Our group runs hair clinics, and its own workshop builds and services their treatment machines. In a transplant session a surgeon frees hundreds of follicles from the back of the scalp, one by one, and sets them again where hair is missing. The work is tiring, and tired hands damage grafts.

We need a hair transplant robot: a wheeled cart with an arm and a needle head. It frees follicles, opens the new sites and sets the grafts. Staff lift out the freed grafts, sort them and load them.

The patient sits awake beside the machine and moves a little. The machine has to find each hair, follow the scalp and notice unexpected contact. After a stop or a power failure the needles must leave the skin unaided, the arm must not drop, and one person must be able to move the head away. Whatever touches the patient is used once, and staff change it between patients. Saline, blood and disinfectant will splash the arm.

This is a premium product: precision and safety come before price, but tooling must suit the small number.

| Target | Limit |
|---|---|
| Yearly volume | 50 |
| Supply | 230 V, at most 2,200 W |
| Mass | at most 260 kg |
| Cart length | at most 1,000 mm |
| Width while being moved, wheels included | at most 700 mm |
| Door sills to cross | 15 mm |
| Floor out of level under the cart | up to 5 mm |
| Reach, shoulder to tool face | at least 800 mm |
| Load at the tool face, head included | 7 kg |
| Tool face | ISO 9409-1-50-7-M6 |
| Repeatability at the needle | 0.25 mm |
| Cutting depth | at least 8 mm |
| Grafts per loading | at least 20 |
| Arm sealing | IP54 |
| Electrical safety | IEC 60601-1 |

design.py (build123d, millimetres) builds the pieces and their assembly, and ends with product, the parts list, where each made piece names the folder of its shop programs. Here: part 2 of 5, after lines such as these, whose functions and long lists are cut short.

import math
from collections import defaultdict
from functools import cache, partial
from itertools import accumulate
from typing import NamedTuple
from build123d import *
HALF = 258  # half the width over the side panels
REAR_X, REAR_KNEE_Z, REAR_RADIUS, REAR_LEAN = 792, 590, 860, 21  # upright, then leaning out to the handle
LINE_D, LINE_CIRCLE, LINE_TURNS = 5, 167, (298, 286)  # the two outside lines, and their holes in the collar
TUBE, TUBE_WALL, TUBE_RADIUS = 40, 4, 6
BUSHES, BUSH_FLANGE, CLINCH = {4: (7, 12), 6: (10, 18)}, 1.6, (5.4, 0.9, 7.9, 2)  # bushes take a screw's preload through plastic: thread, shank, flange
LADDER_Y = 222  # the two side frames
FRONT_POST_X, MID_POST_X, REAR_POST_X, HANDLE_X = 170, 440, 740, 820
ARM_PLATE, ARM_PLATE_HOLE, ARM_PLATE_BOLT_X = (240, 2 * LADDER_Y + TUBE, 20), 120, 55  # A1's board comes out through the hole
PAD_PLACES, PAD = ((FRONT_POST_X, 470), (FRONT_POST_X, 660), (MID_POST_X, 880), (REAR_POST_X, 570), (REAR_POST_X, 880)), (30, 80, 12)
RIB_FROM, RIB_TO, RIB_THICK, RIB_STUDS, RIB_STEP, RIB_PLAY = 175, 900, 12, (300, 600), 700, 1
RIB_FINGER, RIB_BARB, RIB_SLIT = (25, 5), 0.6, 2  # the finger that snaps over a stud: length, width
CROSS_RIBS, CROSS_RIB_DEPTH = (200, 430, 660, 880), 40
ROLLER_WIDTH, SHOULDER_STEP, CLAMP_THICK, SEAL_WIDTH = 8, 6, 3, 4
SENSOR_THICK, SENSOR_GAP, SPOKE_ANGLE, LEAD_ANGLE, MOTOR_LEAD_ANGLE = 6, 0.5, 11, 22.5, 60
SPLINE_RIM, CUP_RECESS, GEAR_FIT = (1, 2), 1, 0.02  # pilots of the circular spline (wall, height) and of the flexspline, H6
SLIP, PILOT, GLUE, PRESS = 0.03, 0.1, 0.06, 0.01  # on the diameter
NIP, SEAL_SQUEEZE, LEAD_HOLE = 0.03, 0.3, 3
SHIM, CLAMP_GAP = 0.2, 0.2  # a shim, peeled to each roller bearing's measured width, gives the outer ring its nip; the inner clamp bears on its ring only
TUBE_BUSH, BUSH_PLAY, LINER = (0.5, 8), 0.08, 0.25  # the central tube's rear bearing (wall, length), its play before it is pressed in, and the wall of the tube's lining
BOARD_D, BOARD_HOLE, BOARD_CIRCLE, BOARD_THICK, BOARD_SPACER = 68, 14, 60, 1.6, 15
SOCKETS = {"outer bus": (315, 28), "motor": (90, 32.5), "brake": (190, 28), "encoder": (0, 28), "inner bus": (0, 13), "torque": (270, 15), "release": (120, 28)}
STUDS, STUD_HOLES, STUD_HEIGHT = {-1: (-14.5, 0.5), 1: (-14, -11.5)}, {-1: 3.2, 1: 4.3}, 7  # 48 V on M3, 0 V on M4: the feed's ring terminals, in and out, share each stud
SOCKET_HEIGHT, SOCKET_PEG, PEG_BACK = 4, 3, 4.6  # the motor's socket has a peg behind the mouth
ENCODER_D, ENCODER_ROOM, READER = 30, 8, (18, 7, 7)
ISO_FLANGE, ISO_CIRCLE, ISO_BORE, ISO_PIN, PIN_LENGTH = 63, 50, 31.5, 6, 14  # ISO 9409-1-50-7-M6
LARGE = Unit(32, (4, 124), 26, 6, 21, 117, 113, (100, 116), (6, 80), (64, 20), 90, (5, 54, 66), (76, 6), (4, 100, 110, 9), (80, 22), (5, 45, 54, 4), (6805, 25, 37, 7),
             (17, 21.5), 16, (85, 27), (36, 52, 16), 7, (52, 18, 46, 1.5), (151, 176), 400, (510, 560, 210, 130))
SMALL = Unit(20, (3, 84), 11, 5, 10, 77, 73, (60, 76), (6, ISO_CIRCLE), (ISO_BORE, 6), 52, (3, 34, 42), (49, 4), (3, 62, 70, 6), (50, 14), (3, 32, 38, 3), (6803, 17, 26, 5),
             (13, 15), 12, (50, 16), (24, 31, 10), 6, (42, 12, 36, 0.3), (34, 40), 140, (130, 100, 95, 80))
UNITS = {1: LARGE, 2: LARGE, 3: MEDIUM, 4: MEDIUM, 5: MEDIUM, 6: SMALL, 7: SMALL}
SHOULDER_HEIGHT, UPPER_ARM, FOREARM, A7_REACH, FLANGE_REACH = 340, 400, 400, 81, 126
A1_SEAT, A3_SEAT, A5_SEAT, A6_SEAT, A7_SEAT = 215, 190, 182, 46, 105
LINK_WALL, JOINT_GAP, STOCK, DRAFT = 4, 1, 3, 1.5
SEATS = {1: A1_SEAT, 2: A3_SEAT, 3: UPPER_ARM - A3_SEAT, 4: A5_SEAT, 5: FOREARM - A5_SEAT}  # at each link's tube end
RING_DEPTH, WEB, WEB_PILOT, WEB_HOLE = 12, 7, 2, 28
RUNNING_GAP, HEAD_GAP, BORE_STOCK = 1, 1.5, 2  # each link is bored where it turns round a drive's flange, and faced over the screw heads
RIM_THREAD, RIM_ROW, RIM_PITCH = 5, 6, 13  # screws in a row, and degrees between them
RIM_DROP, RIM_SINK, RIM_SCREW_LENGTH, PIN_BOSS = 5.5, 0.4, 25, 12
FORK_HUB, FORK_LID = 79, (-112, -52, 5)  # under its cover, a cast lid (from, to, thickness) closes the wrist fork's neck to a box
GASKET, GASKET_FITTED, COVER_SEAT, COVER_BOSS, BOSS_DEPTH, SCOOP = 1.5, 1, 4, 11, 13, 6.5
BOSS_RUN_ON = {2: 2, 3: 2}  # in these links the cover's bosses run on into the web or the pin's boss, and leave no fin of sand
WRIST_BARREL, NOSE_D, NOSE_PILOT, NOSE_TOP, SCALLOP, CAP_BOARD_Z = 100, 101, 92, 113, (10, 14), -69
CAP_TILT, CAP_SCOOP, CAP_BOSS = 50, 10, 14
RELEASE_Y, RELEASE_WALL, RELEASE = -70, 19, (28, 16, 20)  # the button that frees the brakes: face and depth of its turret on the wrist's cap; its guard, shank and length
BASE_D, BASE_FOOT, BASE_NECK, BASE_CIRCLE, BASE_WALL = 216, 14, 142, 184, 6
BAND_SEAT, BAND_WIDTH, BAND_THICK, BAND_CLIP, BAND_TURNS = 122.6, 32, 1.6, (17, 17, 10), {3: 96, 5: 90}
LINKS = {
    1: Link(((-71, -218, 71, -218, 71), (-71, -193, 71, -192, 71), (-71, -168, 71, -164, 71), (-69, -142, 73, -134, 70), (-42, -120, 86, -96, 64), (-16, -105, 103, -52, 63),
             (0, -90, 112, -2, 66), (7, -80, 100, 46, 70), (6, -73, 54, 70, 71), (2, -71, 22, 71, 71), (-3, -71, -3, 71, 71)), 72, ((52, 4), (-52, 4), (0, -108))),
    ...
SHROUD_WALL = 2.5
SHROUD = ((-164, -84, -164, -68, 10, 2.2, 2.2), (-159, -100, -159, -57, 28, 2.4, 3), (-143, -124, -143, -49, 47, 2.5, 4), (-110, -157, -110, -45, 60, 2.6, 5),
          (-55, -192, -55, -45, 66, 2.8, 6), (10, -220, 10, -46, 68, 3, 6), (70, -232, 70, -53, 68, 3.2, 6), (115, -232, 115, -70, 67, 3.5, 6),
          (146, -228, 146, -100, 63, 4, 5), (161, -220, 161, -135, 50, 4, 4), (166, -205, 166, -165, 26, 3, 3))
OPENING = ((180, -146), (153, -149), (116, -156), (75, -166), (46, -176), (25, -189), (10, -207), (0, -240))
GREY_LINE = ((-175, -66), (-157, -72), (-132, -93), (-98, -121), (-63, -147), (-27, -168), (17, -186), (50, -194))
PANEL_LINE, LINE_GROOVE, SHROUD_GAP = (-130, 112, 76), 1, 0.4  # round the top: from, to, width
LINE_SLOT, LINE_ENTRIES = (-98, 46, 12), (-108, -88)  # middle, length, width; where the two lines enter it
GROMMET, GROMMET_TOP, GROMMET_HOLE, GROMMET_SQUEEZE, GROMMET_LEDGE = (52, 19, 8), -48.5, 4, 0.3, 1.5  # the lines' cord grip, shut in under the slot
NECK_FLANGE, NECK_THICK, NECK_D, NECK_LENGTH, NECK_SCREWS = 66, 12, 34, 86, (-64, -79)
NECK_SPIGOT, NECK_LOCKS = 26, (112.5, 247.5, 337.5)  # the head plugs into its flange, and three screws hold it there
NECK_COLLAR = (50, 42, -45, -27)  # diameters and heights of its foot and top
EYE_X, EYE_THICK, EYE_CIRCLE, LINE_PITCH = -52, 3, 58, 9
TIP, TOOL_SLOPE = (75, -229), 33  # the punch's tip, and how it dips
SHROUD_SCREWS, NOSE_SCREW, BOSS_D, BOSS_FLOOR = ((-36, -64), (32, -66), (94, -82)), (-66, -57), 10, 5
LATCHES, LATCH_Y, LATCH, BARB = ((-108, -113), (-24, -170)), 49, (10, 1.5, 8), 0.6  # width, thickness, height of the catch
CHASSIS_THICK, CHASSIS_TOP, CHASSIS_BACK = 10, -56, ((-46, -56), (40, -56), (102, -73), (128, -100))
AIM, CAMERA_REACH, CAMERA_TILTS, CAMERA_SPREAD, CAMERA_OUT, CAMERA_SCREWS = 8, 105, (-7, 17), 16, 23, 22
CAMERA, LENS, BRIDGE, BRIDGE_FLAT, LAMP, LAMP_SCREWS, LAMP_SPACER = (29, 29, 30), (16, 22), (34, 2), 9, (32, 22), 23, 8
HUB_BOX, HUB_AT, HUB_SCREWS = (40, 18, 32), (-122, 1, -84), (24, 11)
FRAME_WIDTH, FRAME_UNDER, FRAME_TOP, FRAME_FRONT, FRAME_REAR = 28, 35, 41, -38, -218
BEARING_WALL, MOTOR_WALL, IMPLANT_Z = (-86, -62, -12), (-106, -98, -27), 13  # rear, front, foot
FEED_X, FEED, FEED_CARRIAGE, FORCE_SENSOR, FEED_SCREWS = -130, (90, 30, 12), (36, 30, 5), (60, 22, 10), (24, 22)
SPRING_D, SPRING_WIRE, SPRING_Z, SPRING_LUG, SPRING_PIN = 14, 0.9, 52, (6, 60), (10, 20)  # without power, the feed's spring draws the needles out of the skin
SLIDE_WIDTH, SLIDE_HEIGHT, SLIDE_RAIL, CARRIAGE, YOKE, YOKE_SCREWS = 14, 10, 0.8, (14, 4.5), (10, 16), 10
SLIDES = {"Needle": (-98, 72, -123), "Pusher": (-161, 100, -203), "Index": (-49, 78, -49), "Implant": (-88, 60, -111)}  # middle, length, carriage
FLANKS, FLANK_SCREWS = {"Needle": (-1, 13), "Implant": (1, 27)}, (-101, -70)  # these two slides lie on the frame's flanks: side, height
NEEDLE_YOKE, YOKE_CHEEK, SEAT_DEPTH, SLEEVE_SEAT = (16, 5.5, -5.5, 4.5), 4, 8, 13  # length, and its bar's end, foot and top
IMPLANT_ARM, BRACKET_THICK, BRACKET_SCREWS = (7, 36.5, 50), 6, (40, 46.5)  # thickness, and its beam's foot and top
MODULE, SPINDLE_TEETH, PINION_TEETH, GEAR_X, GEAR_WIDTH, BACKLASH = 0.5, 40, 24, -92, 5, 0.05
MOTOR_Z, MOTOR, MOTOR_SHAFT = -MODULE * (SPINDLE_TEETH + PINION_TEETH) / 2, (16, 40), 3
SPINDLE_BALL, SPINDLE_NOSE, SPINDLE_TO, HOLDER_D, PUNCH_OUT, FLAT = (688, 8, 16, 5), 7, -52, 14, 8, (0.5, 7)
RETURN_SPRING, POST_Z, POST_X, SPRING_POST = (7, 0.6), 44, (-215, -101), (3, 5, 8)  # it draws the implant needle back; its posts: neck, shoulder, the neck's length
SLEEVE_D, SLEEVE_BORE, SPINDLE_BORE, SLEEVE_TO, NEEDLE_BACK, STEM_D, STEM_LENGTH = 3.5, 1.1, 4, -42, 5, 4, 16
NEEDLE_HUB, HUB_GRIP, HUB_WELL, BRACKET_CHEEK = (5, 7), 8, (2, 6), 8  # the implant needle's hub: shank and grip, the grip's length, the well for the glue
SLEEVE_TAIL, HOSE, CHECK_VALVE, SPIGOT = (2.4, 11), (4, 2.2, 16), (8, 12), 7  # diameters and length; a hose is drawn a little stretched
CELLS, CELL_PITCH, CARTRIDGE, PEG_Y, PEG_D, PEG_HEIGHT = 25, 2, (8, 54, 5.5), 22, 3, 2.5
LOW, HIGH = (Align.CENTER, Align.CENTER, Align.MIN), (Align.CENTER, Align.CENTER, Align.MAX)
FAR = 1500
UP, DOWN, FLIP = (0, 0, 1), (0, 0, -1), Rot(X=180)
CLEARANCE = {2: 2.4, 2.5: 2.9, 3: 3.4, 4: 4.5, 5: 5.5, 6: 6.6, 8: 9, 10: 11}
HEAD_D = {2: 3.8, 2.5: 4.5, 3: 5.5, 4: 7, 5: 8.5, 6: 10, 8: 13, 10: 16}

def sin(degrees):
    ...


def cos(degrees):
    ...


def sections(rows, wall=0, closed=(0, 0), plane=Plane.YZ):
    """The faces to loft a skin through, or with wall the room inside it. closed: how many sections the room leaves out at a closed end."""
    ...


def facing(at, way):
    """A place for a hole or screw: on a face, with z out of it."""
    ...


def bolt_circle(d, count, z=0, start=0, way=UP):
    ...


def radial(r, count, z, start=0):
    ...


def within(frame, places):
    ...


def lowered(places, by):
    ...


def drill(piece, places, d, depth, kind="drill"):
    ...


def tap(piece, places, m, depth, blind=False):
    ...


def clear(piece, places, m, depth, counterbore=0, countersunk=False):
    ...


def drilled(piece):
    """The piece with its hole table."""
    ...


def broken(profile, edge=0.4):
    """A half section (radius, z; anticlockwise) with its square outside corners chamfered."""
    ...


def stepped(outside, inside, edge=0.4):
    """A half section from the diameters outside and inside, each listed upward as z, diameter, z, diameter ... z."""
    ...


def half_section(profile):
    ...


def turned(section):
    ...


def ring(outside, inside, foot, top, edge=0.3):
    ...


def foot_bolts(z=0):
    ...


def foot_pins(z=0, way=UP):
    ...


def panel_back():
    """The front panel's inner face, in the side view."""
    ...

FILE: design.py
def make_front_rib():
    """Glued on edge into the front panel; drawn flat, with y the height. It snaps over two studs, and its top bears on the arm plate."""
    back, step = FRONT_POST_X + TUBE / 2, math.floor((FOOT * Pos(-ARM_PLATE[0] / 2)).position.X)
    r, (length, width) = BUSHES[4][0] / 2 + PILOT, RIB_FINGER
    with BuildPart() as rib:
        with BuildSketch():
            with BuildLine():
                edge = panel_back()
                add(edge)
                Polyline(edge @ 1, (step, (edge @ 1).Y), (step, RIB_STEP), (back, RIB_STEP), (back, (edge @ 0).Y), edge @ 0)
            make_face()
            with Locations((0, RIB_FROM)):
                Rectangle(REAR_X, RIB_TO - RIB_FROM, align=Align.MIN, mode=Mode.INTERSECT)
            with Locations(*[(FRONT_POST_X, z) for z in RIB_STUDS]):
                Circle(r, mode=Mode.SUBTRACT)
                Polygon((0, -r), (TUBE / 3, -r), (TUBE / 2, -2 * r), (TUBE / 2, r + width / 2), (r * 2 / 3, r - RIB_BARB - 2 * PILOT), (0, r), (-length, r), (-length, r - RIB_SLIT), (0, r - RIB_SLIT),
                        align=None, mode=Mode.SUBTRACT)
                with Locations((-length, r + width)):
                    Rectangle(length + TUBE, RIB_SLIT, align=Align.MIN, mode=Mode.SUBTRACT)
            with Locations(*[(back, z) for x, z in PAD_PLACES if x == FRONT_POST_X]):  # passes the side panel's screws
                SlotCenterToCenter(TUBE, 2 * HEAD_D[6], mode=Mode.SUBTRACT)
        extrude(amount=RIB_THICK)
    return rib.part


def cross_rib_places():
    """Square to the front panel, with x away from it."""
    edge = panel_back()
    points = [edge.find_intersection_points(Axis((0, z, 0), (1, 0, 0)))[0] for z in CROSS_RIBS]
    return [Pos(at.X, 0, at.Y) * Rot(Y=math.degrees(math.asin(edge.tangent_at(at).X))) * Pos(X=GLUE) for at in points]


def make_cross_rib():
    """Glued on edge into the front panel, between its upright ribs."""
    with BuildPart() as rib:
        with BuildSketch():
            Rectangle(CROSS_RIB_DEPTH, 2 * (LADDER_Y - TUBE / 2 - RIB_THICK - RIB_PLAY / 2), align=(Align.MIN, Align.CENTER))
        extrude(amount=RIB_THICK / 2, both=True)
    return rib.part


# ================================================================ drive units
def mount_screws(u, z=0):
    return bolt_circle(u.mount[1], 8, z, 22.5)


def lid_screws(u, z):
    return bolt_circle(u.mount[1], 4, z, 45)


def cup_screws(u, z):
    return bolt_circle(u.cup[1], 8, z)


def ring_screws(u, z):
    return bolt_circle(u.ring[1], 8, z, 22.5, DOWN)


def hub_screws(u, z):
    return bolt_circle(u.hub[1], 8, z, way=DOWN)


def clamp_screws(u, z):
    return bolt_circle(u.clamp_circle, 8, z, 22.5, DOWN)


def output_screws(u, z):
    return bolt_circle(u.output[1], 8, z)[1:] if u is SMALL else bolt_circle(u.output[1], 6, z)


def output_pin(z, way=UP):
    return bolt_circle(ISO_CIRCLE, 1, z, way=way)


def rim_screws(u, r):
    """Radial, where a link's tube stands on the output. The seat gives between the two rows; each row leaves out its middle, for an output screw's hole."""
    return [place for k in range(-RIM_ROW // 2, RIM_ROW // 2 + 1) if k for place in radial(r, 2, u.face - RIM_DROP, k * RIM_PITCH)]


def rim_pin(u, z, way=UP):
    """It clocks a roll link on the output."""
    return bolt_circle(u.spigot - PIN_BOSS - 2, 1, z, 90, way)


def back_screws(u, r):
    return radial(r, 3, u.back_top - u.back / 2)


def brake_screws(u, z):
    return bolt_circle(u.brake[2], 3, z, 90, DOWN)


def board_screws(z, way=UP):
    return bolt_circle(BOARD_CIRCLE, 3, z, 30, way)


def reader_screws(z):
    return [facing((side * READER[0] / 3, ENCODER_D / 2 + 0.5 + READER[1] / 2, z), DOWN) for side in (-1, 1)]


def lead_hole(u, z):
    """For the torque sensor's lead, beside the central tube."""
    return bolt_circle(u.tube + 13, 1, z, LEAD_ANGLE)


def motor_lead_hole(u, z):
    """Straight back from the winding, beside the brake."""
    return bolt_circle((u.brake[0] + u.stator[0] + 1) / 2, 1, z, MOTOR_LEAD_ANGLE, DOWN)


def housing_section(u):
    end = u.back_top - 8
    return stepped((end, u.can, u.wall_top - 3, u.body - PILOT, 0, u.flange, u.rim),
                   (end, u.stator[0] + 1, u.back_top, u.stator[0] + GLUE, u.stator_top, u.stator[0] - 3, u.wall_foot, u.ball[2] - PRESS, u.wall_foot + u.ball[3], u.ball[2] - 3,
                    u.wall_top - CUP_RECESS, u.cup[2] + GEAR_FIT, u.wall_top, u.room, u.roller_foot, u.roller[1] - 2 * PRESS, u.rim))


def make_housing(u):
    with BuildPart() as housing:
        revolve(half_section(housing_section(u)), Axis.Z)
        clear(housing, mount_screws(u, u.rim), u.mount[0], u.rim)
        tap(housing, lid_screws(u, u.rim), 3, 7, blind=True)
        tap(housing, cup_screws(u, u.wall_top - CUP_RECESS), u.cup[0], u.wall_top - CUP_RECESS - u.wall_foot)
        clear(housing, back_screws(u, u.can / 2), 3, 4, countersunk=True)
    return drilled(housing)


def rear_plate_section(u):
    top = u.rear_ball + u.ball[3]
    return stepped((u.back_foot, u.stator[0] + 1 - 2 * SLIP, u.back_top, u.ball[2] + 4, top), (u.back_foot, u.ball[2] - 3, u.rear_ball - 0.1, u.ball[2] - PRESS, top))


def make_rear_plate(u):
    with BuildPart() as plate:
        revolve(half_section(rear_plate_section(u)), Axis.Z)
        tap(plate, brake_screws(u, u.back_foot), 3, u.back)
        drill(plate, motor_lead_hole(u, u.back_foot), u.motor_leads, u.back)
        if u is not SMALL:
            tap(plate, board_screws(u.back_foot, DOWN), 3, u.back)
        tap(plate, back_screws(u, (u.stator[0] + 1) / 2), 3, 6.5, blind=True)
    return drilled(plate)


def shaft_section(u, stock=0):
    """stock: left on the journals for grinding."""
    d, foot, top, seat = u.ball[1], u.brake_foot - ENCODER_ROOM / 2 + 0.5, u.gear_top - 1, u.rear_ball + u.ball[3]
    return stepped((foot, d - 0.5, u.rear_ball, d + PRESS + stock, seat, d + 2.5, u.rotor_foot, u.rotor[0] - GLUE, u.rotor_foot + u.rotor[2], u.rotor[0] + 3, u.rotor_foot + u.rotor[2] + 1.5,
                    d + 2.5, u.wall_foot, d + PRESS + stock, u.wall_foot + u.ball[3], d - 0.5, top), (foot, u.shaft[0] - 2 * PRESS, top), 0.3)


def shaft_squares(u):
    """From and to: for the brake and the encoder ring, and for the wave generator."""
    return (u.end, u.back_foot - 0.5), (u.gear_top - u.ring[3], u.gear_top)


def make_motor_shaft(u):
    with BuildPart() as shaft:
        revolve(half_section(shaft_section(u)), Axis.Z)
        for foot, top in shaft_squares(u):
            with BuildSketch(Plane.XY.offset(foot)):
                Circle(u.ball[1])
                Rectangle(u.shaft[1], u.shaft[1], mode=Mode.SUBTRACT)
            extrude(amount=top - foot, mode=Mode.SUBTRACT)
    return shaft.part


def output_section(u):
    foot, shoulder = u.roller_foot - 3, u.roller[0] + SHOULDER_STEP
    top = (shoulder, u.face - 4, ISO_FLANGE - 2 * SLIP, u.face) if u is SMALL else (shoulder - 2 * SLIP, u.face)
    return stepped((foot, u.tube + 8 - GEAR_FIT, u.roller_foot, u.hub[2], u.roller_foot + CLAMP_GAP, u.roller[0] + PRESS, u.roller_top, *top),
                   (foot, u.tube + GLUE, u.face - u.recess[1], u.recess[0], u.face))


def make_output_flange(u):
    """The small one's face is the tool flange, ISO 9409-1-50-7-M6."""
    floor = u.face - u.recess[1]
    with BuildPart() as flange:
        revolve(half_section(output_section(u)), Axis.Z)
        tap(flange, output_screws(u, u.face), u.output[0], 10 if u is SMALL else 12, blind=True)
        tap(flange, clamp_screws(u, u.roller_foot + CLAMP_GAP), 3, 6.5, blind=True)
        drill(flange, lead_hole(u, floor), LEAD_HOLE, floor - u.roller_foot)
        if u is SMALL:
            tap(flange, hub_screws(u, u.roller_foot), u.hub[0], 7, blind=True)
            drill(flange, output_pin(u.face), ISO_PIN, PIN_LENGTH / 2, "ream")
        else:
            tap(flange, hub_screws(u, u.roller_foot), u.hub[0], floor - u.roller_foot)
            tap(flange, rim_screws(u, u.spigot / 2), RIM_THREAD, 9, blind=True)
            drill(flange, rim_pin(u, u.face), ISO_PIN, PIN_LENGTH / 2, "ream")
    return drilled(flange)


def sensor_section(u):
    foot = u.gear_top - SPLINE_RIM[1]
    return stepped((foot, u.ring[2] + 2 * SPLINE_RIM[0], u.gear_top + SENSOR_THICK, u.hub[2], u.roller_foot), (foot, u.ring[2] + GEAR_FIT, u.gear_top, u.tube + 8, u.roller_foot), 0.3)


def sensor_slots(u):
    """The four slots that leave the spokes."""
    with BuildSketch() as slots:
        for k in range(4):
            with BuildLine(mode=Mode.PRIVATE) as middle:
                CenterArc((0, 0), u.slots[0] / 2, 90 * k + SPOKE_ANGLE, 90 - 2 * SPOKE_ANGLE)
            SlotArc(middle.edge(), u.slots[1])
    return slots.sketch


def make_torque_sensor(u):
    with BuildPart() as sensor:
        revolve(half_section(sensor_section(u)), Axis.Z)
        extrude(sensor_slots(u), amount=u.can, both=True, mode=Mode.SUBTRACT)
        tap(sensor, ring_screws(u, u.gear_top), u.ring[0], SENSOR_THICK)
        clear(sensor, hub_screws(u, u.gear_top), u.hub[0], u.roller_foot - u.gear_top, counterbore=u.hub[0] + 0.5)
        drill(sensor, [place * FLIP for place in lead_hole(u, u.gear_top)], LEAD_HOLE, u.roller_foot - u.gear_top)
    return drilled(sensor)


def make_inner_clamp(u):
    """Holds the roller bearing's inner ring; z = 0 is its rear face."""
    with BuildPart() as plate:
        with BuildSketch():
            Circle((u.roller[0] + SHOULDER_STEP) / 2)
            Circle(u.hub[2] / 2 + 0.5, mode=Mode.SUBTRACT)
        extrude(amount=CLAMP_THICK)
        clear(plate, clamp_screws(u, 0), 3, CLAMP_THICK, countersunk=True)
    return drilled(plate)


def outer_clamp_section(u):
    foot, top = u.roller_top + SHIM - NIP, u.rim + u.lid
    return stepped((foot, u.roller[1] - PILOT, u.rim, u.flange, top), (foot, u.room, top - SEAL_WIDTH, u.roller[1], top), 0.2)


def make_outer_clamp(u):
    """Holds the outer ring, and carries the lip seal."""
    with BuildPart() as plate:
        revolve(half_section(outer_clamp_section(u)), Axis.Z)
        clear(plate, mount_screws(u, u.rim + u.lid), u.mount[0], u.lid)
        clear(plate, lid_screws(u, u.rim + u.lid), 3, u.lid)
    return drilled(plate)


def make_central_tube(u):
    """Ground hollow shaft, bonded into the output and borne at its rear by the motor shaft: it carries the output encoder's ring and guides the cables."""
    with BuildPart() as tube:
        with BuildSketch(Plane.XY.offset(u.end)):
            Circle(u.tube / 2)
            Circle(u.tube / 2 - 1, mode=Mode.SUBTRACT)
        extrude(amount=u.face - u.recess[1] - u.end)
    return tube.part


def socket_place(name):
    """On the drive board, with x out of the socket's mouth."""
    angle, radius = SOCKETS[name]
    return Rot(Z=angle) * Pos(radius, 0, SOCKET_HEIGHT) * Rot(Z=180 * (radius < BOARD_D / 4))


def make_drive_board():
    with BuildPart() as board:
        with BuildSketch():
            Circle(BOARD_D / 2)
            Circle(BOARD_HOLE / 2, mode=Mode.SUBTRACT)
            with PolarLocations(BOARD_CIRCLE / 2, 3, 30):
                Circle(1.6, mode=Mode.SUBTRACT)
            with Locations(Pos((socket_place("motor") * Pos(-PEG_BACK, 0, -SOCKET_HEIGHT)).position)):
                Circle(SOCKET_PEG / 2, mode=Mode.SUBTRACT)
            for pole, at in STUDS.items():  # under the studs' threads
                with Locations(at):
                    Circle(STUD_HOLES[pole] / 2, mode=Mode.SUBTRACT)
        extrude(amount=BOARD_THICK)
    return board.part


# ---------------------------------------------------------------- what the units buy
def square_bored(u, outside, foot, top):
    with BuildPart() as piece:
        with BuildSketch(Plane.XY.offset(foot)):
            Circle(outside / 2)
            with BuildSketch(mode=Mode.SUBTRACT):
                Rectangle(u.shaft[1] + GLUE, u.shaft[1] + GLUE)
                Circle(u.ball[1] / 2, mode=Mode.INTERSECT)
        extrude(amount=top - foot)
    return piece.part


def make_circular_spline(u):
    with BuildPart() as spline:
        add(ring(u.ring[2], u.gear[0] + 0.4, u.gear_top - u.ring[3], u.gear_top))
        clear(spline, ring_screws(u, u.gear_top - u.ring[3]), u.ring[0], u.ring[3])
    return spline.part


def make_flexspline(u):
    pitch, foot, top = u.gear[0], u.wall_top - CUP_RECESS, u.gear_top - 0.6
    bore, boss, under, over = u.ball[1] / 2 + 0.5, u.cup[2] / 2, u.wall_top + 0.8, u.wall_top + 1.4
    with BuildPart() as cup:
        revolve(half_section([(bore, foot), (boss, foot), (boss, under), (pitch / 2, under), (pitch / 2, top), (pitch / 2 - 0.6, top),
                              (pitch / 2 - 0.6, over), (boss, over), (boss, foot + u.cup[3]), (bore, foot + u.cup[3])]), Axis.Z)
        clear(cup, cup_screws(u, foot + u.cup[3]), u.cup[0], u.cup[3])
    return cup.part


def make_wave_generator(u):
    return square_bored(u, u.gear[0] - 1.4, u.gear_top - u.ring[3], u.gear_top - 1)


def make_stator(u):
    foot, stack, gap = u.stator_top - u.stator[1], u.rotor_foot, u.rotor[1] + 1
    with BuildPart() as stator:
        revolve(half_section(stepped((foot, u.stator[0], u.stator_top), (foot, gap + 3, stack, gap, stack + u.rotor[2], gap + 3, u.stator_top))), Axis.Z)
    return stator.part

def make_brake(u):
    """Spring-applied: its disc turns inside it."""
    with BuildPart() as brake:
        revolve(half_section(stepped((u.brake_foot, u.brake[0], u.back_foot), (u.brake_foot, u.ball[1] + 1, u.back_foot - 5.1, u.brake[2] - 7, u.back_foot - 1.9, u.ball[1] + 1, u.back_foot))), Axis.Z)
        drill(brake, brake_screws(u, u.brake_foot), 6.6, u.brake[1] - 6)
        clear(brake, brake_screws(u, u.brake_foot), 3, u.brake[1])
        tap(brake, reader_screws(u.brake_foot), 2, 5)
    return tapped(brake)


def make_reader():
    """Reads both magnetic rings; z = 0 lies on the brake."""
    with BuildPart() as reader:
        with Locations((0, ENCODER_D / 2 + 0.5 + READER[1] / 2)):
            Box(*READER, align=HIGH)
        clear(reader, reader_screws(-READER[2]), 2, READER[2], counterbore=2)
    return reader.part


def make_lip_seal(u):
    shaft, outside, top = (u.roller[0] + SHOULDER_STEP) / 2 - SEAL_SQUEEZE, (u.roller[1] + SEAL_SQUEEZE) / 2, u.rim + u.lid
    foot = top - SEAL_WIDTH
    with BuildPart() as seal:
        revolve(half_section([(outside - 1.2, foot), (outside, foot), (outside, top), (shaft + 1, top), (shaft, foot + 1), (shaft + 1, foot + 0.6), (shaft + 1.8, top - 1), (outside - 1.2, top - 1)]), Axis.Z)
    return seal.part


def make_lead_sleeve(u):
    """Lines the hole through torque sensor and output flange."""
    return ring(LEAD_HOLE + 0.1, 1.2, u.gear_top, u.face - u.recess[1], 0)


def make_motor_grommet(u):
    """z = 0 lies on the rear plate's outer face."""
    return ring(u.motor_leads + 0.1, u.motor_leads * 0.75, -u.back, 1, 0)


def make_tube_bush(u):
    foot = u.brake_foot - ENCODER_ROOM / 2 + 1
    return ring(u.tube + 2 * TUBE_BUSH[0], u.tube + BUSH_PLAY, foot, foot + TUBE_BUSH[1], 0)


def make_tube_liner(u):
    """Keeps the harness off the central tube's wall and ends."""
    bore, floor = u.tube - 2, u.face - u.recess[1]
    return turned(stepped((u.end - 0.5, bore, floor, u.tube, floor + 2 * LINER), (u.end - 0.5, bore - 2 * LINER, floor + 2 * LINER), 0))


def make_gauge():
    with BuildPart() as gauge:
        Box(3, 4, 0.3, align=LOW)
    return gauge.part


# ================================================================ arm
PITCH_AXIS = Rot(X=-90)  # z along a link's +y
CAP_BOARD = Pos(Z=CAP_BOARD_Z) * Rot(Z=180)  # the lower of the two drive boards in the wrist's cap


def held_unit(n):
    """The drive unit that link n carries, and where it sits in the link. Link 6 carries A7 too; link 5 carries none.
    On a pitch axis the motor's socket looks down the link's tube, where the cover leaves room for its plug."""
    if n == 6:
        return SMALL, PITCH_AXIS * Pos(Z=A6_SEAT)
    return UNITS[n + 1], Rot(X=90) * Rot(Z=180) if n % 2 else Pos(Z=-SEATS[n]) * Rot(Y=180)


def driving_unit(n):
    """The drive unit whose output link n is screwed to, and where that output stands in the link. Link 5 is screwed to A6's output too."""
    return UNITS[n], Pos(Z=-SEATS[n]) if n % 2 else PITCH_AXIS


def web_of(n):
    """The output that a link's web lies on, and its place."""
    return (SMALL, PITCH_AXIS * Pos(Z=A6_SEAT)) if n == 5 else driving_unit(n)


def cover_plane(n):
    out = Vector(0, -sin(CAP_TILT), -cos(CAP_TILT)) if n == 6 else Vector(0, 1, 0)
    return Plane(out * LINKS[n].cover, x_dir=(1, 0, 0), z_dir=out)


def cover_screws(n, up=0):
    plane = cover_plane(n)
    return [facing(plane.from_local_coords((x, -z, up)), plane.z_dir) for x, z in LINKS[n].screws]


def tube_radius(n):
    return LINKS[n].rows[0][4]


def ring_radius(n):
    """Where the radial screws go in."""
    return BAND_SEAT / 2 if n in BAND_TURNS else tube_radius(n)


def disc(place, outside, inside, foot, top):
    return place * ring(outside, inside, foot, top, 0)


def cover_bosses(n, foot, top):
    """Round each cover screw, and out to the wall beside it; heights from the cover's joint face."""
    with BuildPart() as bosses:
        for place in cover_screws(n, foot):
            x, y, _ = cover_plane(n).to_local_coords(place.position)
            end = (x, y + 2) if n == 5 else (1.6 * x, 1.6 * y) if x else (0, SEATS[n] - (UNITS[n].face if n % 2 else RING_DEPTH))
            with BuildSketch(cover_plane(n).offset(foot)):
                SlotCenterPoint(((x + end[0]) / 2, (y + end[1]) / 2), (x, y), CAP_BOSS if n == 6 else COVER_BOSS)
            extrude(amount=top - foot)
    return bosses.part


def fork_lid(top):
    """Up to that height over the cover's joint face."""
    start, end, thick = FORK_LID
    with BuildPart() as lid:
        with BuildSketch(cover_plane(5).offset(-thick)), Locations((0, -(start + end) / 2)):
            Rectangle(2 * tube_radius(5), end - start)
        extrude(amount=thick + top)
    return lid.part


@cache
def link_skin(n, wall=0):
    with BuildPart() as skin:
        loft(sections(LINKS[n].rows, wall, closed=(0, 2 * (n > 4))))
        if n == 5 and not wall:  # the round hub that closes the wrist's barrel
            r, face = WRIST_BARREL / 2, barrel_face(n)
            add(PITCH_AXIS * turned([(0, face - STOCK - 1), (r, face - STOCK + 0.5), (r, face + STOCK), (r - 2, face + WEB), (r - 10, FORK_HUB), (0, FORK_HUB)]))
        if n == 6 and not wall:
            add(disc(PITCH_AXIS, WRIST_BARREL, 0, WRIST_BARREL / 5, wrist_face() + STOCK))
    return skin.part


def wrist_face():
    """Where link 6's barrel ends, a gap short of link 5."""
    return A6_SEAT + SMALL.face - WEB_PILOT - JOINT_GAP + 0.5


@cache
def link_room(n):
    """The hollow as it is cast: inside the wall, less the seats, webs and bosses."""
    wide = 2.2 * tube_radius(n)
    with BuildPart() as room:
        add(link_skin(n, LINK_WALL))
        if n != 5:  # the seat of the unit that it carries
            u, place = held_unit(n)
            add(disc(place, WRIST_BARREL - 2 if n == 6 else wide, 0, -RING_DEPTH, WRIST_BARREL / 3 if n == 6 else 2 * STOCK), mode=Mode.SUBTRACT)
            add(disc(place, u.body - 2 * STOCK, 0, -RING_DEPTH - 2, WRIST_BARREL / 3 if n == 6 else 2 * STOCK))
        if n == 6:
            add(disc(place, u.flange + 3 - 2 * STOCK, 0, STOCK, WRIST_BARREL / 3))
            add(disc(Pos(Z=A7_REACH), wide, 0, -RING_DEPTH - 2, 2 * STOCK), mode=Mode.SUBTRACT)
            add(disc(Pos(Z=A7_REACH), SMALL.can + 12, 0, -RING_DEPTH - 4, 2 * STOCK))
        if n < 6:  # the skirt that turns round the drive's flange
            u, place = driving_unit(n)
            add(disc(place, u.running_bore + 2 * STOCK, u.running_bore - 2 * BORE_STOCK, -2 * STOCK, u.face), mode=Mode.SUBTRACT)
        if n % 2:  # the ring that stands on an output
            add(disc(place, wide, u.spigot - 10, u.heads + HEAD_GAP - BORE_STOCK, u.face + 4), mode=Mode.SUBTRACT)
            with BuildSketch(Plane(place * rim_pin(u, u.face - BORE_STOCK)[0])):
                SlotCenterPoint((0, PIN_BOSS / 2), (0, 0), PIN_BOSS)
            extrude(amount=BORE_STOCK + PIN_LENGTH / 2 + 1, mode=Mode.SUBTRACT)
        if n in (2, 4):
            u, place = web_of(n)
            add(disc(place, wide + 10, WEB_HOLE, u.face - WEB_PILOT, u.face + WEB + 2), mode=Mode.SUBTRACT)
        if n == 5:
            u, place = web_of(n)
            add(disc(place, WRIST_BARREL + 10, 0, 0, u.face + WEB + 2), mode=Mode.SUBTRACT)
            add(disc(place, WEB_HOLE, 0, 0, u.face + WEB + 4))
            add(fork_lid(2 * STOCK), mode=Mode.SUBTRACT)
        add(cover_bosses(n, -BOSS_DEPTH * (2.2 if n == 5 else 1) - BOSS_RUN_ON.get(n, 0), 2 * STOCK), mode=Mode.SUBTRACT)
    return room.part


def link_ends(n):
    """The machined end faces, looking into the link."""
    tube = Plane.XY.offset(A7_REACH).reverse() if n == 6 else Plane.XY.offset(JOINT_GAP * (n % 2) - SEATS[n])
    return tube, cover_plane(n).reverse()


def barrel_face(n):
    """y of the face toward the next link on the pitch axis."""
    return {5: A6_SEAT + SMALL.face - WEB_PILOT + 0.5, 6: wrist_face()}.get(n, JOINT_GAP * (1 - n % 2))


def barrel_d(n):
    """How far round that face is cleared."""
    return 2 * LINKS[n].rows[-1][4] + 6 if n < 5 else WRIST_BARREL + 4


def make_link(n):
    with BuildPart() as link:
        add(link_skin(n))
        add(link_room(n), mode=Mode.SUBTRACT)
        for end in link_ends(n):
            split(bisect_by=end)
        add(disc(PITCH_AXIS, barrel_d(n), 0, *sorted((barrel_face(n), barrel_face(n) + (20 if n == 6 else -20)))), mode=Mode.SUBTRACT)
        if n != 5:
            u, place = held_unit(n)
            add(disc(place, u.body, 0, -RING_DEPTH - 1, 0), mode=Mode.SUBTRACT)
            if n == 6:
                add(disc(place, u.flange + 3, 0, 0, WRIST_BARREL), mode=Mode.SUBTRACT)
            tap(link, within(place, mount_screws(u)), u.mount[0], 9.5, blind=True)
        if n == 6:
            add(disc(Pos(Z=A7_REACH), NOSE_PILOT, 0, -WEB_PILOT, 1), mode=Mode.SUBTRACT)
            tap(link, mount_screws(SMALL, A7_REACH - WEB_PILOT), 3, 9.5, blind=True)
        if n < 6:
            u, place = driving_unit(n)
            add(disc(place, u.running_bore, 0, 0, u.heads + HEAD_GAP), mode=Mode.SUBTRACT)
        if n % 2:
            add(disc(place, u.spigot, 0, u.heads, u.face), mode=Mode.SUBTRACT)
            drill(link, within(place, rim_pin(u, u.face, DOWN)), ISO_PIN, PIN_LENGTH / 2 + 1, "ream")
            if n in BAND_TURNS:
                add(disc(place, BAND_SEAT + 20, BAND_SEAT, 0, JOINT_GAP + BAND_WIDTH + 0.3), mode=Mode.SUBTRACT)
            r = ring_radius(n) + (n not in BAND_TURNS)  # a cast skin may stand a little proud
            clear(link, within(place, rim_screws(u, r)), RIM_THREAD, r - u.spigot / 2 + 1)
            mouth = 2.24 * RIM_THREAD + 2 * (RIM_SINK + r - ring_radius(n))
            drill(link, within(place, rim_screws(u, r)), mouth, (mouth - CLEARANCE[RIM_THREAD]) / 2, "sink")
        if n in (2, 4, 5):
            u, place = web_of(n)
            add(disc(place, u.spigot, 0, u.face - WEB_PILOT - 1, u.face), mode=Mode.SUBTRACT)
            add(disc(place, web_seat(u), 0, u.face + WEB, u.face + WEB + STOCK), mode=Mode.SUBTRACT)
            clear(link, within(place, output_screws(u, u.face + WEB)), u.output[0], WEB)
            if n != 5:
                tap(link, within(place, board_screws(u.face + WEB)), 3, WEB)
        tap(link, cover_screws(n), 3, 8, blind=True)
    return drilled(link)


def web_seat(u):
    """The diameter that is faced for the screw heads."""
    return u.output[1] + HEAD_D[u.output[0]] + 1


@cache
def cover_shell(n):
    """All that lies beyond the cover's joint face."""
    with BuildPart() as shell:
        add(link_skin(n))
        add(link_skin(n, LINK_WALL), mode=Mode.SUBTRACT)
        add(cover_bosses(n, -1, 4 * BOSS_DEPTH) & link_skin(n, LINK_WALL / 2))
        split(bisect_by=cover_plane(n).offset(GASKET_FITTED))
    return shell.part


def release_seat():
    """The face of the release button's turret, on A6's axis and away from the fork."""
    return [facing((0, RELEASE_Y, 0), (0, -1, 0))]


def make_cover(n):
    with BuildPart() as cover:
        add(cover_shell(n))
        if n == 5:  # its bosses stand clear of the gasket
            add(cover_bosses(n, 0, 1))
        clear(cover, cover_screws(n, COVER_SEAT), 3, COVER_SEAT)
        with Locations(*cover_screws(n, COVER_SEAT)):
            Cylinder(SCOOP / 2, FAR / 10, align=LOW, mode=Mode.SUBTRACT)
        if n == 6:
            with BuildSketch(cover_plane(n).offset(COVER_SEAT)):  # the cap's scoops lie open to its flanks
                for x, _ in LINKS[n].screws:
                    SlotCenterPoint((1.5 * x, 0), (x, 0), CAP_SCOOP)
            extrude(amount=FAR / 10, mode=Mode.SUBTRACT)
            with BuildPart(mode=Mode.ADD):  # the wrist's two drive boards hang in the cap
                with Locations(*within(CAP_BOARD, board_screws(0))):
                    Cylinder(4, 2 * BOSS_DEPTH, align=HIGH)
                add(link_skin(n, LINK_WALL / 2), mode=Mode.INTERSECT)
            drill(cover, within(CAP_BOARD, board_screws(0)), 4, 7)
            with Locations(*release_seat()):
                Cylinder(RELEASE[0] / 2, RELEASE_WALL, align=HIGH)
            drill(cover, release_seat(), RELEASE[1] + GLUE, RELEASE_WALL)
    return cover.part


def make_gasket(n):
    """Drawn flat, at its free thickness."""
    plane = cover_plane(n).offset(GASKET_FITTED)
    with BuildPart() as gasket:
        with BuildSketch():
            add(plane.to_local_coords(cover_shell(n).faces().filter_by(plane).sort_by(SortBy.AREA)[-1]))
            with Locations(*[plane.to_local_coords(place.position) for place in cover_screws(n, GASKET_FITTED)]):
                Circle(CLEARANCE[3] / 2, mode=Mode.SUBTRACT)
        extrude(amount=GASKET)
    return gasket.part


def base_section(stock=0):
    """With stock: as it is cast."""
    top, foot, neck, bore = SHOULDER_HEIGHT - A1_SEAT, BASE_D / 2, BASE_NECK / 2, LARGE.body / 2
    flare = BASE_CIRCLE / 2 - HEAD_D[8] + 2
    return [(flare - BASE_WALL, -stock), (foot + stock / BASE_FOOT, -stock), (foot - 1, BASE_FOOT), (flare, BASE_FOOT + 1), (neck, top - 2 * RING_DEPTH), (neck - 1, top + stock), (bore - stock, top + stock),
            (bore - stock, top - RING_DEPTH), (bore, top - RING_DEPTH - 1), (neck - BASE_WALL, top - 2 * RING_DEPTH)]


def make_base():
    """It stands in the well under the deck"""
    with BuildPart() as base:
        revolve(half_section(base_section()), Axis.Z)
        tap(base, mount_screws(LARGE, SHOULDER_HEIGHT - A1_SEAT), 4, 9.5, blind=True)
        clear(base, foot_bolts(BASE_FOOT + 1), 8, BASE_FOOT + 1, counterbore=2)
        drill(base, foot_pins(way=DOWN), ISO_PIN, PIN_LENGTH / 2 + 1, "ream")
    return drilled(base)


def nose_section():
    foot, rim = A7_REACH - WEB_PILOT, A7_REACH + 0.4
    return broken([(SMALL.body / 2, foot), ((NOSE_PILOT - PILOT) / 2, foot), ((NOSE_PILOT - PILOT) / 2, rim), (NOSE_D / 2, rim), (NOSE_D / 2, A7_SEAT + 2), (NOSE_D / 2 - 3, NOSE_TOP),
                   (SMALL.flange / 2 + 0.2, NOSE_TOP), (SMALL.flange / 2 + 0.2, A7_SEAT), (SMALL.body / 2, A7_SEAT)])


def nose_scallops():
    return bolt_circle(NOSE_D + 2, 8, NOSE_TOP, 22.5)


def make_wrist_nose():
    with BuildPart() as nose:
        revolve(half_section(nose_section()), Axis.Z)
        clear(nose, [place * FLIP for place in mount_screws(SMALL, A7_REACH - WEB_PILOT)], 3, A7_SEAT - A7_REACH + WEB_PILOT)
        with Locations(*nose_scallops()):
            Cylinder(SCALLOP[0] / 2, SCALLOP[1], align=HIGH, mode=Mode.SUBTRACT)
    return drilled(nose)


def band_eyes():
    """The two lines pass here, in the band's own axes."""
    return [Vector(BAND_SEAT / 2 + BAND_CLIP[0] - 4, side * (BAND_CLIP[1] / 2 - 4), BAND_WIDTH / 2) for side in (-1, 1)]


def band_screw(side=1):
    return facing((BAND_SEAT / 2 + 5.5, side * BAND_CLIP[1] / 2, BAND_WIDTH / 2), (0, side, 0))


def make_band():
    """A slit strap over the radial screws; one screw draws its two lugs together, and each lug holds a line."""
    r = BAND_SEAT / 2 + 0.05
    with BuildPart() as band:
        Cylinder(r + BAND_THICK, BAND_WIDTH, align=LOW)
        with BuildSketch(Plane.XY.offset((BAND_WIDTH - BAND_CLIP[2]) / 2)):
            with Locations((r, 0)):
                RectangleRounded(2 * BAND_CLIP[0], BAND_CLIP[1], 3)
        extrude(amount=BAND_CLIP[2])
        Cylinder(r, BAND_WIDTH, align=LOW, mode=Mode.SUBTRACT)
        with Locations((r, 0, 0)):
            Box(4 * BAND_CLIP[0], 1.2, BAND_WIDTH, align=LOW, mode=Mode.SUBTRACT)
        with Locations(*band_eyes()):
            Cylinder(LINE_D / 2 + 0.3, BAND_WIDTH, mode=Mode.SUBTRACT)
        clear(band, [band_screw()], 3, BAND_CLIP[1])
    return band.part


# ================================================================ head
TOOL_IN_HEAD = Pos(TIP[0], 0, TIP[1]) * Rot(Y=TOOL_SLOPE)
ALONG = Rot(Y=90)  # z along the punch


@cache
def shroud_skin(wall=0):
    with BuildPart() as skin:
        loft(sections(SHROUD, wall, closed=(2, 2), plane=Plane.XZ))
    return skin.part


def beneath(line):
    """All that lies under a curve of the head's side view."""
    with BuildPart() as below:
        with BuildSketch(Plane.XZ):
            with BuildLine():
                Spline(*line)
                Polyline(line[-1], (line[-1][0], -FAR / 5), (line[0][0], -FAR / 5), line[0])
            make_face()
        extrude(amount=HALF, both=True)
    return below.part


@cache
def shroud_wall():
    with BuildPart() as wall:
        add(shroud_skin())
        add(shroud_skin(SHROUD_WALL), mode=Mode.SUBTRACT)
        add(beneath(OPENING), mode=Mode.SUBTRACT)
    return wall.part


def shroud_bosses(side):
    """Their inner ends, looking in: three lie on the chassis, and the fourth on its twin."""
    return [facing((x, side * y, z), (0, -side, 0)) for (x, z), y in [*((at, CHASSIS_THICK / 2) for at in SHROUD_SCREWS), (NOSE_SCREW, 0)]]


def hub_bosses():
    x, y, z = HUB_AT
    return [facing((x + side * HUB_SCREWS[0] / 2, y + HUB_BOX[1] / 2, z + HUB_SCREWS[1]), (0, -1, 0)) for side in (-1, 1)]


def latches(side):
    """On the grey cover's seam, with y outward and z the way the cover goes on."""
    return [Pos(x, side * LATCH_Y, z) * Rot(Y=TOOL_SLOPE) * Rot(Z=90 - 90 * side) for x, z in LATCHES]


def shroud_half(side):
    """The screws go in from the far side, +y, so that the near half shows none."""
    front, rear, width = PANEL_LINE
    pocket, under = (GROMMET[0], GROMMET[1] - 2 * GROMMET_SQUEEZE), GROMMET_TOP - GROMMET[2] - GROMMET_LEDGE
    with BuildPart() as half:
        add(shroud_wall())
        add(beneath(GREY_LINE), mode=Mode.SUBTRACT)
        with BuildPart():  # bosses, the grommet's pocket, and ledges for the grey cover's latches
            with Locations(*shroud_bosses(side), *hub_bosses()[:1 + side]):
                Cylinder(BOSS_D / 2, HALF, align=HIGH)
            with BuildSketch(), Locations((LINE_SLOT[0], 0)):
                SlotOverall(*[size + 2 * SHROUD_WALL for size in pocket])
            extrude(amount=under)
            with Locations(*latches(side)), Locations((0, BARB / 3, LATCH[2] - BARB / 3)):
                Box(LATCH[0], 2 * BOSS_D, LATCH[2] / 2, align=(Align.CENTER, Align.MIN, Align.MAX))
            add(shroud_skin(SHROUD_WALL / 2), mode=Mode.INTERSECT)
        split(bisect_by=Plane((0, 0, 0), z_dir=(0, side, 0)))
        with BuildPart(mode=Mode.SUBTRACT):  # the line round the top
            with BuildSketch():
                with Locations(((front + rear) / 2, 0)):
                    RectangleRounded(rear - front, width, width / 3)
                    RectangleRounded(rear - front - 2 * LINE_GROOVE, width - 2 * LINE_GROOVE, width / 3 - LINE_GROOVE, mode=Mode.SUBTRACT)
            extrude(amount=-NECK_LENGTH)
            add(Pos(Z=-LINE_GROOVE * 0.7) * shroud_skin(), mode=Mode.SUBTRACT)
        with BuildSketch():
            Circle(NECK_D / 2 + 1)
            with Locations((LINE_SLOT[0], 0)):
                SlotOverall(*LINE_SLOT[1:])
        extrude(amount=under, mode=Mode.SUBTRACT)
        with BuildSketch(Plane.XY.offset(GROMMET_TOP)), Locations((LINE_SLOT[0], 0)):
            SlotOverall(*pocket)
        extrude(amount=-GROMMET[2], mode=Mode.SUBTRACT)
        if side > 0:
            clear(half, shroud_bosses(side), 3, BOSS_FLOOR)
            drill(half, lowered(shroud_bosses(side), BOSS_FLOOR), SCOOP, HALF)
        drill(half, hub_bosses() if side > 0 else shroud_bosses(side), 4, 8)
    return half.part


def make_near_shroud():
    return shroud_half(-1)


def make_far_shroud():
    return shroud_half(1)


def make_line_grommet():
    """Its top on z = 0, at its free sizes: its holes grip the two lines, and the shroud's halves squeeze it."""
    with BuildPart() as grommet:
        with BuildSketch():
            SlotOverall(*GROMMET[:2])
        extrude(amount=-GROMMET[2])
        drill(grommet, [Pos(x - LINE_SLOT[0]) for x in LINE_ENTRIES], GROMMET_HOLE, GROMMET[2])
    return drilled(grommet)


def make_lower_cover():
    width, thick, catch = LATCH
    with BuildPart() as cover:
        add(shroud_wall())
        add(Pos(Z=-SHROUD_GAP) * beneath(GREY_LINE), mode=Mode.INTERSECT)
        with BuildPart():  # four latches, with a ramp of 45 degrees to let go
            for place in latches(-1) + latches(1):
                with BuildSketch(Plane(place * Plane.YZ.location)):
                    Polygon((-thick, -catch), (BOSS_D, -catch), (BOSS_D, -catch / 2), (0, -catch / 2), (0, catch - BARB * 2 / 3), (BARB * 4 / 3, catch + BARB * 2 / 3), (0, 1.4 * catch), (-thick, 1.4 * catch), align=None)
                extrude(amount=width / 2, both=True)
            add(shroud_skin(SHROUD_WALL / 2), mode=Mode.INTERSECT)
    return cover.part


def neck_flange_section():
    return stepped((-NECK_THICK, NECK_FLANGE, 0, ISO_BORE - SLIP, 3), (-NECK_THICK, NECK_SPIGOT, 3), 0.6)


def neck_section():
    return stepped((-NECK_LENGTH, NECK_D, -NECK_THICK, NECK_SPIGOT - SLIP, 0), (-NECK_LENGTH, 0, 0), 0.8)


def neck_locks(r):
    return [place for turn in NECK_LOCKS for place in radial(r, 1, -NECK_THICK / 2, turn)]


def flange_screws(z):
    return bolt_circle(ISO_CIRCLE, 8, z, way=DOWN)[1:]


def neck_screws(y):
    return [facing((0, y, z), (0, -1, 0)) for z in NECK_SCREWS]


def eye_screws(z):
    return bolt_circle(EYE_CIRCLE, 8, z, 22.5, DOWN)[3:5]


def make_neck_flange():
    """Its top fits the tool flange, ISO 9409-1-50-7-M6."""
    mouth = 2.24 * 4 + 2 * RIM_SINK
    with BuildPart() as flange:
        revolve(half_section(neck_flange_section()), Axis.Z)
        clear(flange, flange_screws(-NECK_THICK), 6, NECK_THICK, counterbore=6)
        drill(flange, output_pin(0), ISO_PIN, PIN_LENGTH / 2 + 1, "ream")
        tap(flange, eye_screws(-NECK_THICK), 3, NECK_THICK)
        clear(flange, neck_locks(NECK_FLANGE / 2), 4, (NECK_FLANGE - NECK_SPIGOT) / 2 + 1)
        drill(flange, neck_locks(NECK_FLANGE / 2), mouth, (mouth - CLEARANCE[4]) / 2, "sink")
    return drilled(flange)


def make_neck():
    with BuildPart() as neck:
        revolve(half_section(neck_section()), Axis.Z)
        with Locations((0, CHASSIS_THICK / 2, CHASSIS_TOP)):  # the seat of the chassis
            Box(NECK_D, NECK_D, NECK_LENGTH, align=(Align.CENTER, Align.MAX, Align.MAX), mode=Mode.SUBTRACT)
        tap(neck, neck_screws(CHASSIS_THICK / 2), 6, (NECK_D - CHASSIS_THICK) / 2)
        tap(neck, neck_locks(NECK_SPIGOT / 2), 4, 7, blind=True)
    return drilled(neck)


def neck_collar_section():
    foot_d, top_d, foot, top = NECK_COLLAR
    return broken([((NECK_D + GLUE) / 2, foot), (foot_d / 2, foot), (foot_d / 2, foot + 6), (top_d / 2, top - 6), (top_d / 2, top), ((NECK_D + GLUE) / 2, top)])


def make_neck_collar():
    with BuildPart() as collar:
        revolve(half_section(neck_collar_section()), Axis.Z)
    return collar.part


def eyes():
    return [Vector(EYE_X, side * LINE_PITCH / 2, -NECK_THICK - EYE_THICK / 2) for side in (-1, 1)]


def make_line_eye():
    """Its top on z = 0."""
    x, y, _ = eye_screws(0)[0].position
    with BuildPart() as eye:
        with BuildSketch() as outline:
            Polygon((x + 4, -y - 4), (x + 4, y + 4), (x - 6, y + 4), (EYE_X - 6, LINE_PITCH + 1), (EYE_X - 6, -LINE_PITCH - 1), (x - 6, -y - 4), align=None)
            fillet(outline.vertices(), 3)
            with Locations(*[(at.X, at.Y) for at in eyes()]):
                Circle(LINE_D / 2 + 0.5, mode=Mode.SUBTRACT)
            with Locations((x, y), (x, -y)):
                Circle(CLEARANCE[3] / 2, mode=Mode.SUBTRACT)
        extrude(amount=-EYE_THICK)
    return eye.part


# ---------------------------------------------------------------- the head's inside
CHASSIS_SEAT = FRAME_TOP + FEED_CARRIAGE[2] + FEED[2] + FORCE_SENSOR[2]
SLIDE_UNDER = FRAME_UNDER - SLIDE_HEIGHT - CARRIAGE[1]
BALLS_X = (BEARING_WALL[0] + 2, BEARING_WALL[1] - SPINDLE_BALL[3])  # the rear faces of the spindle's bearings
FLANK_FACE = FRAME_WIDTH / 2 + SLIDE_HEIGHT + CARRIAGE[1]  # of the carriages on the flanks
STEM_FROM = SLIDES["Pusher"][2] + YOKE[0] / 2 - SEAT_DEPTH
SLEEVE_FROM = SLIDES["Needle"][2] + NEEDLE_YOKE[0] / 2 - SLEEVE_SEAT
CELL_REAR, CELL_FRONT = (SLIDES["Index"][2] + side * CARTRIDGE[0] / 2 for side in (-1, 1))
TAIL_END = SLEEVE_FROM - SLEEVE_TAIL[1]
HOSE_END = TAIL_END + SPIGOT - HOSE[2]
VALVE_END = HOSE_END - CHECK_VALVE[1] - SPIGOT
POST_NECK = FLANK_FACE + IMPLANT_ARM[0] + 1.5
RETURN_Y, RETURN_FROM, RETURN_TO = POST_NECK + SPRING_POST[2] / 2, POST_X[0] + SPRING_POST[0] / 2, POST_X[1] - SPRING_POST[0] / 2
SPRING_FROM, SPRING_TO = FRAME_REAR + SPRING_LUG[0], FEED_X - FEED[0] / 2


def bridge_places():
    """The top of each camera bridge, with z away from the point that the cameras look at."""
    return [Pos((TOOL_IN_HEAD * Pos(AIM)).position) * Rot(Y=tilt) * Pos(Z=CAMERA_REACH + BRIDGE[1]) for tilt in CAMERA_TILTS]


def wings():
    """The top of a bridge's wings, under each camera's middle."""
    radius = 2 * BRIDGE[1]
    return [Rot(Z=turn) * Pos(0, BRIDGE_FLAT, -radius) * Rot(X=-CAMERA_SPREAD) * Pos(0, CAMERA_OUT, radius) for turn in (0, 180)]


def lamp_screws(z):
    return [facing((side * LAMP_SCREWS / 2, 0, z), DOWN) for side in (-1, 1)]


def camera_screws(z):
    return [facing((side * CAMERA_SCREWS / 2, side * CAMERA_SCREWS / 2, z), DOWN) for side in (-1, 1)]


def sensor_screws(z, spread=FORCE_SENSOR[0] / 3):
    return [facing((FEED_X + side * spread / 2, 0, z), DOWN) for side in (-1, 1)]


def make_chassis():
    seats = [(place * Pos(X=side * (BRIDGE[0] / 2 + 1))).position for place in bridge_places() for side in (-1, 1)]
    seats = [(TOOL_IN_HEAD * Pos(FEED_X + x, 0, CHASSIS_SEAT)).position for x in (-FORCE_SENSOR[0], FORCE_SENSOR[0] * 5 / 6)] + seats
    with BuildPart() as chassis:
        with BuildSketch(Plane.XZ) as outline:
            Polygon(*[(at.X, at.Z) for at in seats], *CHASSIS_BACK[::-1], align=None)
            fillet(outline.vertices().filter_by(lambda v: v.Y > CHASSIS_BACK[-1][1] - 1), 5)
        extrude(amount=CHASSIS_THICK / 2, both=True)
        clear(chassis, neck_screws(-CHASSIS_THICK / 2), 6, CHASSIS_THICK)
        clear(chassis, [place * FLIP for place in shroud_bosses(-1)[:-1]], 3, CHASSIS_THICK)
        tap(chassis, within(TOOL_IN_HEAD, sensor_screws(CHASSIS_SEAT)), 4, 8, blind=True)
        tap(chassis, [place * screw for place in bridge_places() for screw in lamp_screws(0)], 3, 7, blind=True)
    return drilled(chassis)

def make_camera_bridge():
    width, thick = BRIDGE
    with BuildPart() as bridge:
        with BuildSketch(Plane.YZ):
            with BuildLine():
                Line((0, -thick / 2), (BRIDGE_FLAT, -thick / 2))
                bend = JernArc((BRIDGE_FLAT, -thick / 2), (1, 0), 1.5 * thick, -CAMERA_SPREAD)
                PolarLine(bend @ 1, CAMERA_OUT + width / 2, -CAMERA_SPREAD)
            trace(line_width=thick)
        extrude(amount=width / 2, both=True)
        mirror(about=Plane.XZ)
        clear(bridge, lamp_screws(-thick), 3, thick)
        drill(bridge, wings(), LENS[0] + 1, thick)
        clear(bridge, [wing * screw for wing in wings() for screw in camera_screws(-thick)], 3, thick)
    return bridge.part


def make_lamp_board():
    with BuildPart() as board:
        with BuildSketch():
            RectangleRounded(*LAMP, 2)
            with GridLocations(LAMP_SCREWS, 0, 2, 1):
                Circle(1.6, mode=Mode.SUBTRACT)
        extrude(amount=BOARD_THICK)
    return board.part


def beside(name):
    """Takes a slide from under the tool frame to its flank."""
    side, z = FLANKS[name]
    return Pos(0, side * FRAME_WIDTH / 2, z) * Rot(X=90 * side) * Pos(Z=-FRAME_UNDER)


def slide_place(name):
    """The middle of a small slide's top; the index slide lies across."""
    place = Pos(SLIDES[name][0], 0, FRAME_UNDER) * Rot(Z=90 * (name == "Index"))
    return beside(name) * place if name in FLANKS else place


def carriage_place(name):
    return beside(name) * Pos(SLIDES[name][2]) if name in FLANKS else Pos(SLIDES[name][2])


def slide_screws(name, z):
    if name in FLANKS:
        return [facing((x - SLIDES[name][0], 0, z), DOWN) for x in FLANK_SCREWS]
    spread = FRAME_WIDTH - 12 if name == "Index" else SLIDES[name][1] - 12
    return [Pos(side * spread / 2, 0, z) for side in (-1, 1)]


def feed_screws(z):
    return [facing((FEED_X + i * FEED_SCREWS[0] / 2, k * FEED_SCREWS[1] / 2, z), DOWN) for i in (-1, 1) for k in (-1, 1)]


def bracket_screws(x):
    return [facing((x, FLANK_FACE + IMPLANT_ARM[0] / 2, z), (1, 0, 0)) for z in BRACKET_SCREWS]


def on_line(x, z=0, way=1):
    return [facing((x, 0, z), (way, 0, 0))]


def motor_screw():
    return [facing((sum(MOTOR_WALL[:2]) / 2, -FRAME_WIDTH / 2, MOTOR_Z), (0, -1, 0))]


def guide_screw():
    return [facing((BEARING_WALL[1] - SEAT_DEPTH / 2, FRAME_WIDTH / 2, IMPLANT_Z), (0, 1, 0))]


def needle_hub_screw():
    return [facing((FRAME_FRONT + BRACKET_THICK / 2, -BRACKET_CHEEK, IMPLANT_Z), (0, -1, 0))]


def spring_posts():
    """On the tool frame and on the implant arm."""
    return [facing((x, y, POST_Z), (0, 1, 0)) for x, y in zip(POST_X, (FRAME_WIDTH / 2, FLANK_FACE + IMPLANT_ARM[0]))]


def make_tool_frame():
    outside, (rear, front, _) = SPINDLE_BALL[2], BEARING_WALL
    with BuildPart() as frame:
        with BuildSketch(Plane.XZ) as outline:
            for x0, x1, foot in ((FRAME_REAR, FRAME_FRONT, FRAME_UNDER), BEARING_WALL, MOTOR_WALL):
                with Locations((x0, foot)):
                    Rectangle(x1 - x0, FRAME_TOP - foot, align=Align.MIN)
            with Locations((FRAME_REAR, FRAME_TOP)):
                Rectangle(SPRING_LUG[0], SPRING_LUG[1] - FRAME_TOP, align=Align.MIN)
            fillet(outline.vertices().filter_by(lambda v: v.Y in (FRAME_UNDER, FRAME_TOP) and FRAME_REAR < v.X < FRAME_FRONT), 3.5)
        extrude(amount=FRAME_WIDTH / 2, both=True)
        drill(frame, on_line(front), SLEEVE_D + 0.1, front - MOTOR_WALL[0])
        drill(frame, on_line(front, IMPLANT_Z), STEM_D + 0.1, front - MOTOR_WALL[0])
        drill(frame, on_line(front), outside - 2, front - rear)
        drill(frame, on_line(front), outside - PRESS, front - BALLS_X[0], "bore")
        drill(frame, on_line(MOTOR_WALL[0], MOTOR_Z, -1), MOTOR[0], MOTOR_WALL[1] - MOTOR_WALL[0], "ream")
        drill(frame, on_line(FRAME_REAR, SPRING_Z, -1), SPRING_PIN[0], SPRING_LUG[0], "ream")
        tap(frame, motor_screw(), 3, (FRAME_WIDTH - MOTOR[0]) / 2 + 1)
        tap(frame, guide_screw(), 3, FRAME_WIDTH / 2 - 1)
        tap(frame, spring_posts()[:1], 3, 7, blind=True)
        clear(frame, feed_screws(FRAME_UNDER), 3, FRAME_TOP - FRAME_UNDER)
        for name in SLIDES:
            if name in FLANKS:
                tap(frame, within(slide_place(name), slide_screws(name, 0)), 3, 7.5, blind=True)
            else:
                clear(frame, within(slide_place(name), slide_screws(name, FRAME_TOP - FRAME_UNDER)), 3, FRAME_TOP - FRAME_UNDER, countersunk=True)
    return drilled(frame)


# The round pieces of the tool lie along z here, with the punch's tip on z = 0.
def spacer_section():
    foot, top, d = BALLS_X[0] + SPINDLE_BALL[3], BALLS_X[1], SPINDLE_BALL[2]
    return stepped((foot, d - GLUE, top), (foot, d - 2.6, top), 0.2)


def make_bearing_spacer():
    return turned(spacer_section())


def spindle_section():
    d, front = SPINDLE_BALL[1], BEARING_WALL[1]
    return stepped((GEAR_X, d + PRESS / 2, front, d + 2, front + 2, SPINDLE_NOSE - SLIP, SPINDLE_TO), (GEAR_X, SPINDLE_BORE, SPINDLE_TO), 0.3)


def holder_screw():
    return [facing((HOLDER_D / 2, 0, (BEARING_WALL[1] + 2 + SPINDLE_TO) / 2), (1, 0, 0))]


def make_spindle():
    with BuildPart() as spindle:
        add(turned(spindle_section()))
        with Locations((SPINDLE_NOSE / 2 - FLAT[0], 0, SPINDLE_TO)):  # a flat for the holder's set screw
            Box(2, SPINDLE_NOSE, FLAT[1], align=(Align.MIN, Align.CENTER, Align.MAX), mode=Mode.SUBTRACT)
    return spindle.part


def gear_section(teeth):
    """The blank; the spindle's gear has a hub that lies on the bearing."""
    tip, top = MODULE * (teeth + 2), GEAR_X + GEAR_WIDTH
    if teeth == PINION_TEETH:
        return stepped((GEAR_X, tip, top), (GEAR_X, MOTOR_SHAFT - 2 * PRESS, top), 0)
    return stepped((GEAR_X, tip, top, SPINDLE_BALL[1] + 2, BALLS_X[0]), (GEAR_X, SPINDLE_BALL[1] - 3 * PRESS, BALLS_X[0]), 0)


def make_gear(teeth):
    pitch, pressure = MODULE * teeth / 2, math.radians(20)
    base, root, tip = pitch * math.cos(pressure), pitch - 1.25 * MODULE, pitch + MODULE + 0.1
    involute = lambda r: math.tan(math.acos(min(base / r, 1))) - math.acos(min(base / r, 1))
    half_gap = lambda r: math.pi / 2 / teeth + BACKLASH / 2 / pitch + involute(r) - involute(pitch)
    flank = [(r * math.cos(half_gap(r)), r * math.sin(half_gap(r))) for r in (root + (tip - root) * k / 5 for k in range(6))]
    with BuildPart() as gear:
        add(turned(gear_section(teeth)))
        with BuildSketch(Plane.XY.offset(GEAR_X)):
            with BuildSketch(mode=Mode.PRIVATE) as gap:
                with BuildLine():
                    side = Spline(*flank)
                    mirror(side, Plane.XZ)
                    for x, y in (flank[0], flank[-1]):
                        Line((x, y), (x, -y))
                make_face()
            with PolarLocations(0, teeth, 180 / teeth):
                add(gap.sketch)
        extrude(amount=GEAR_WIDTH, mode=Mode.SUBTRACT)
    return gear.part
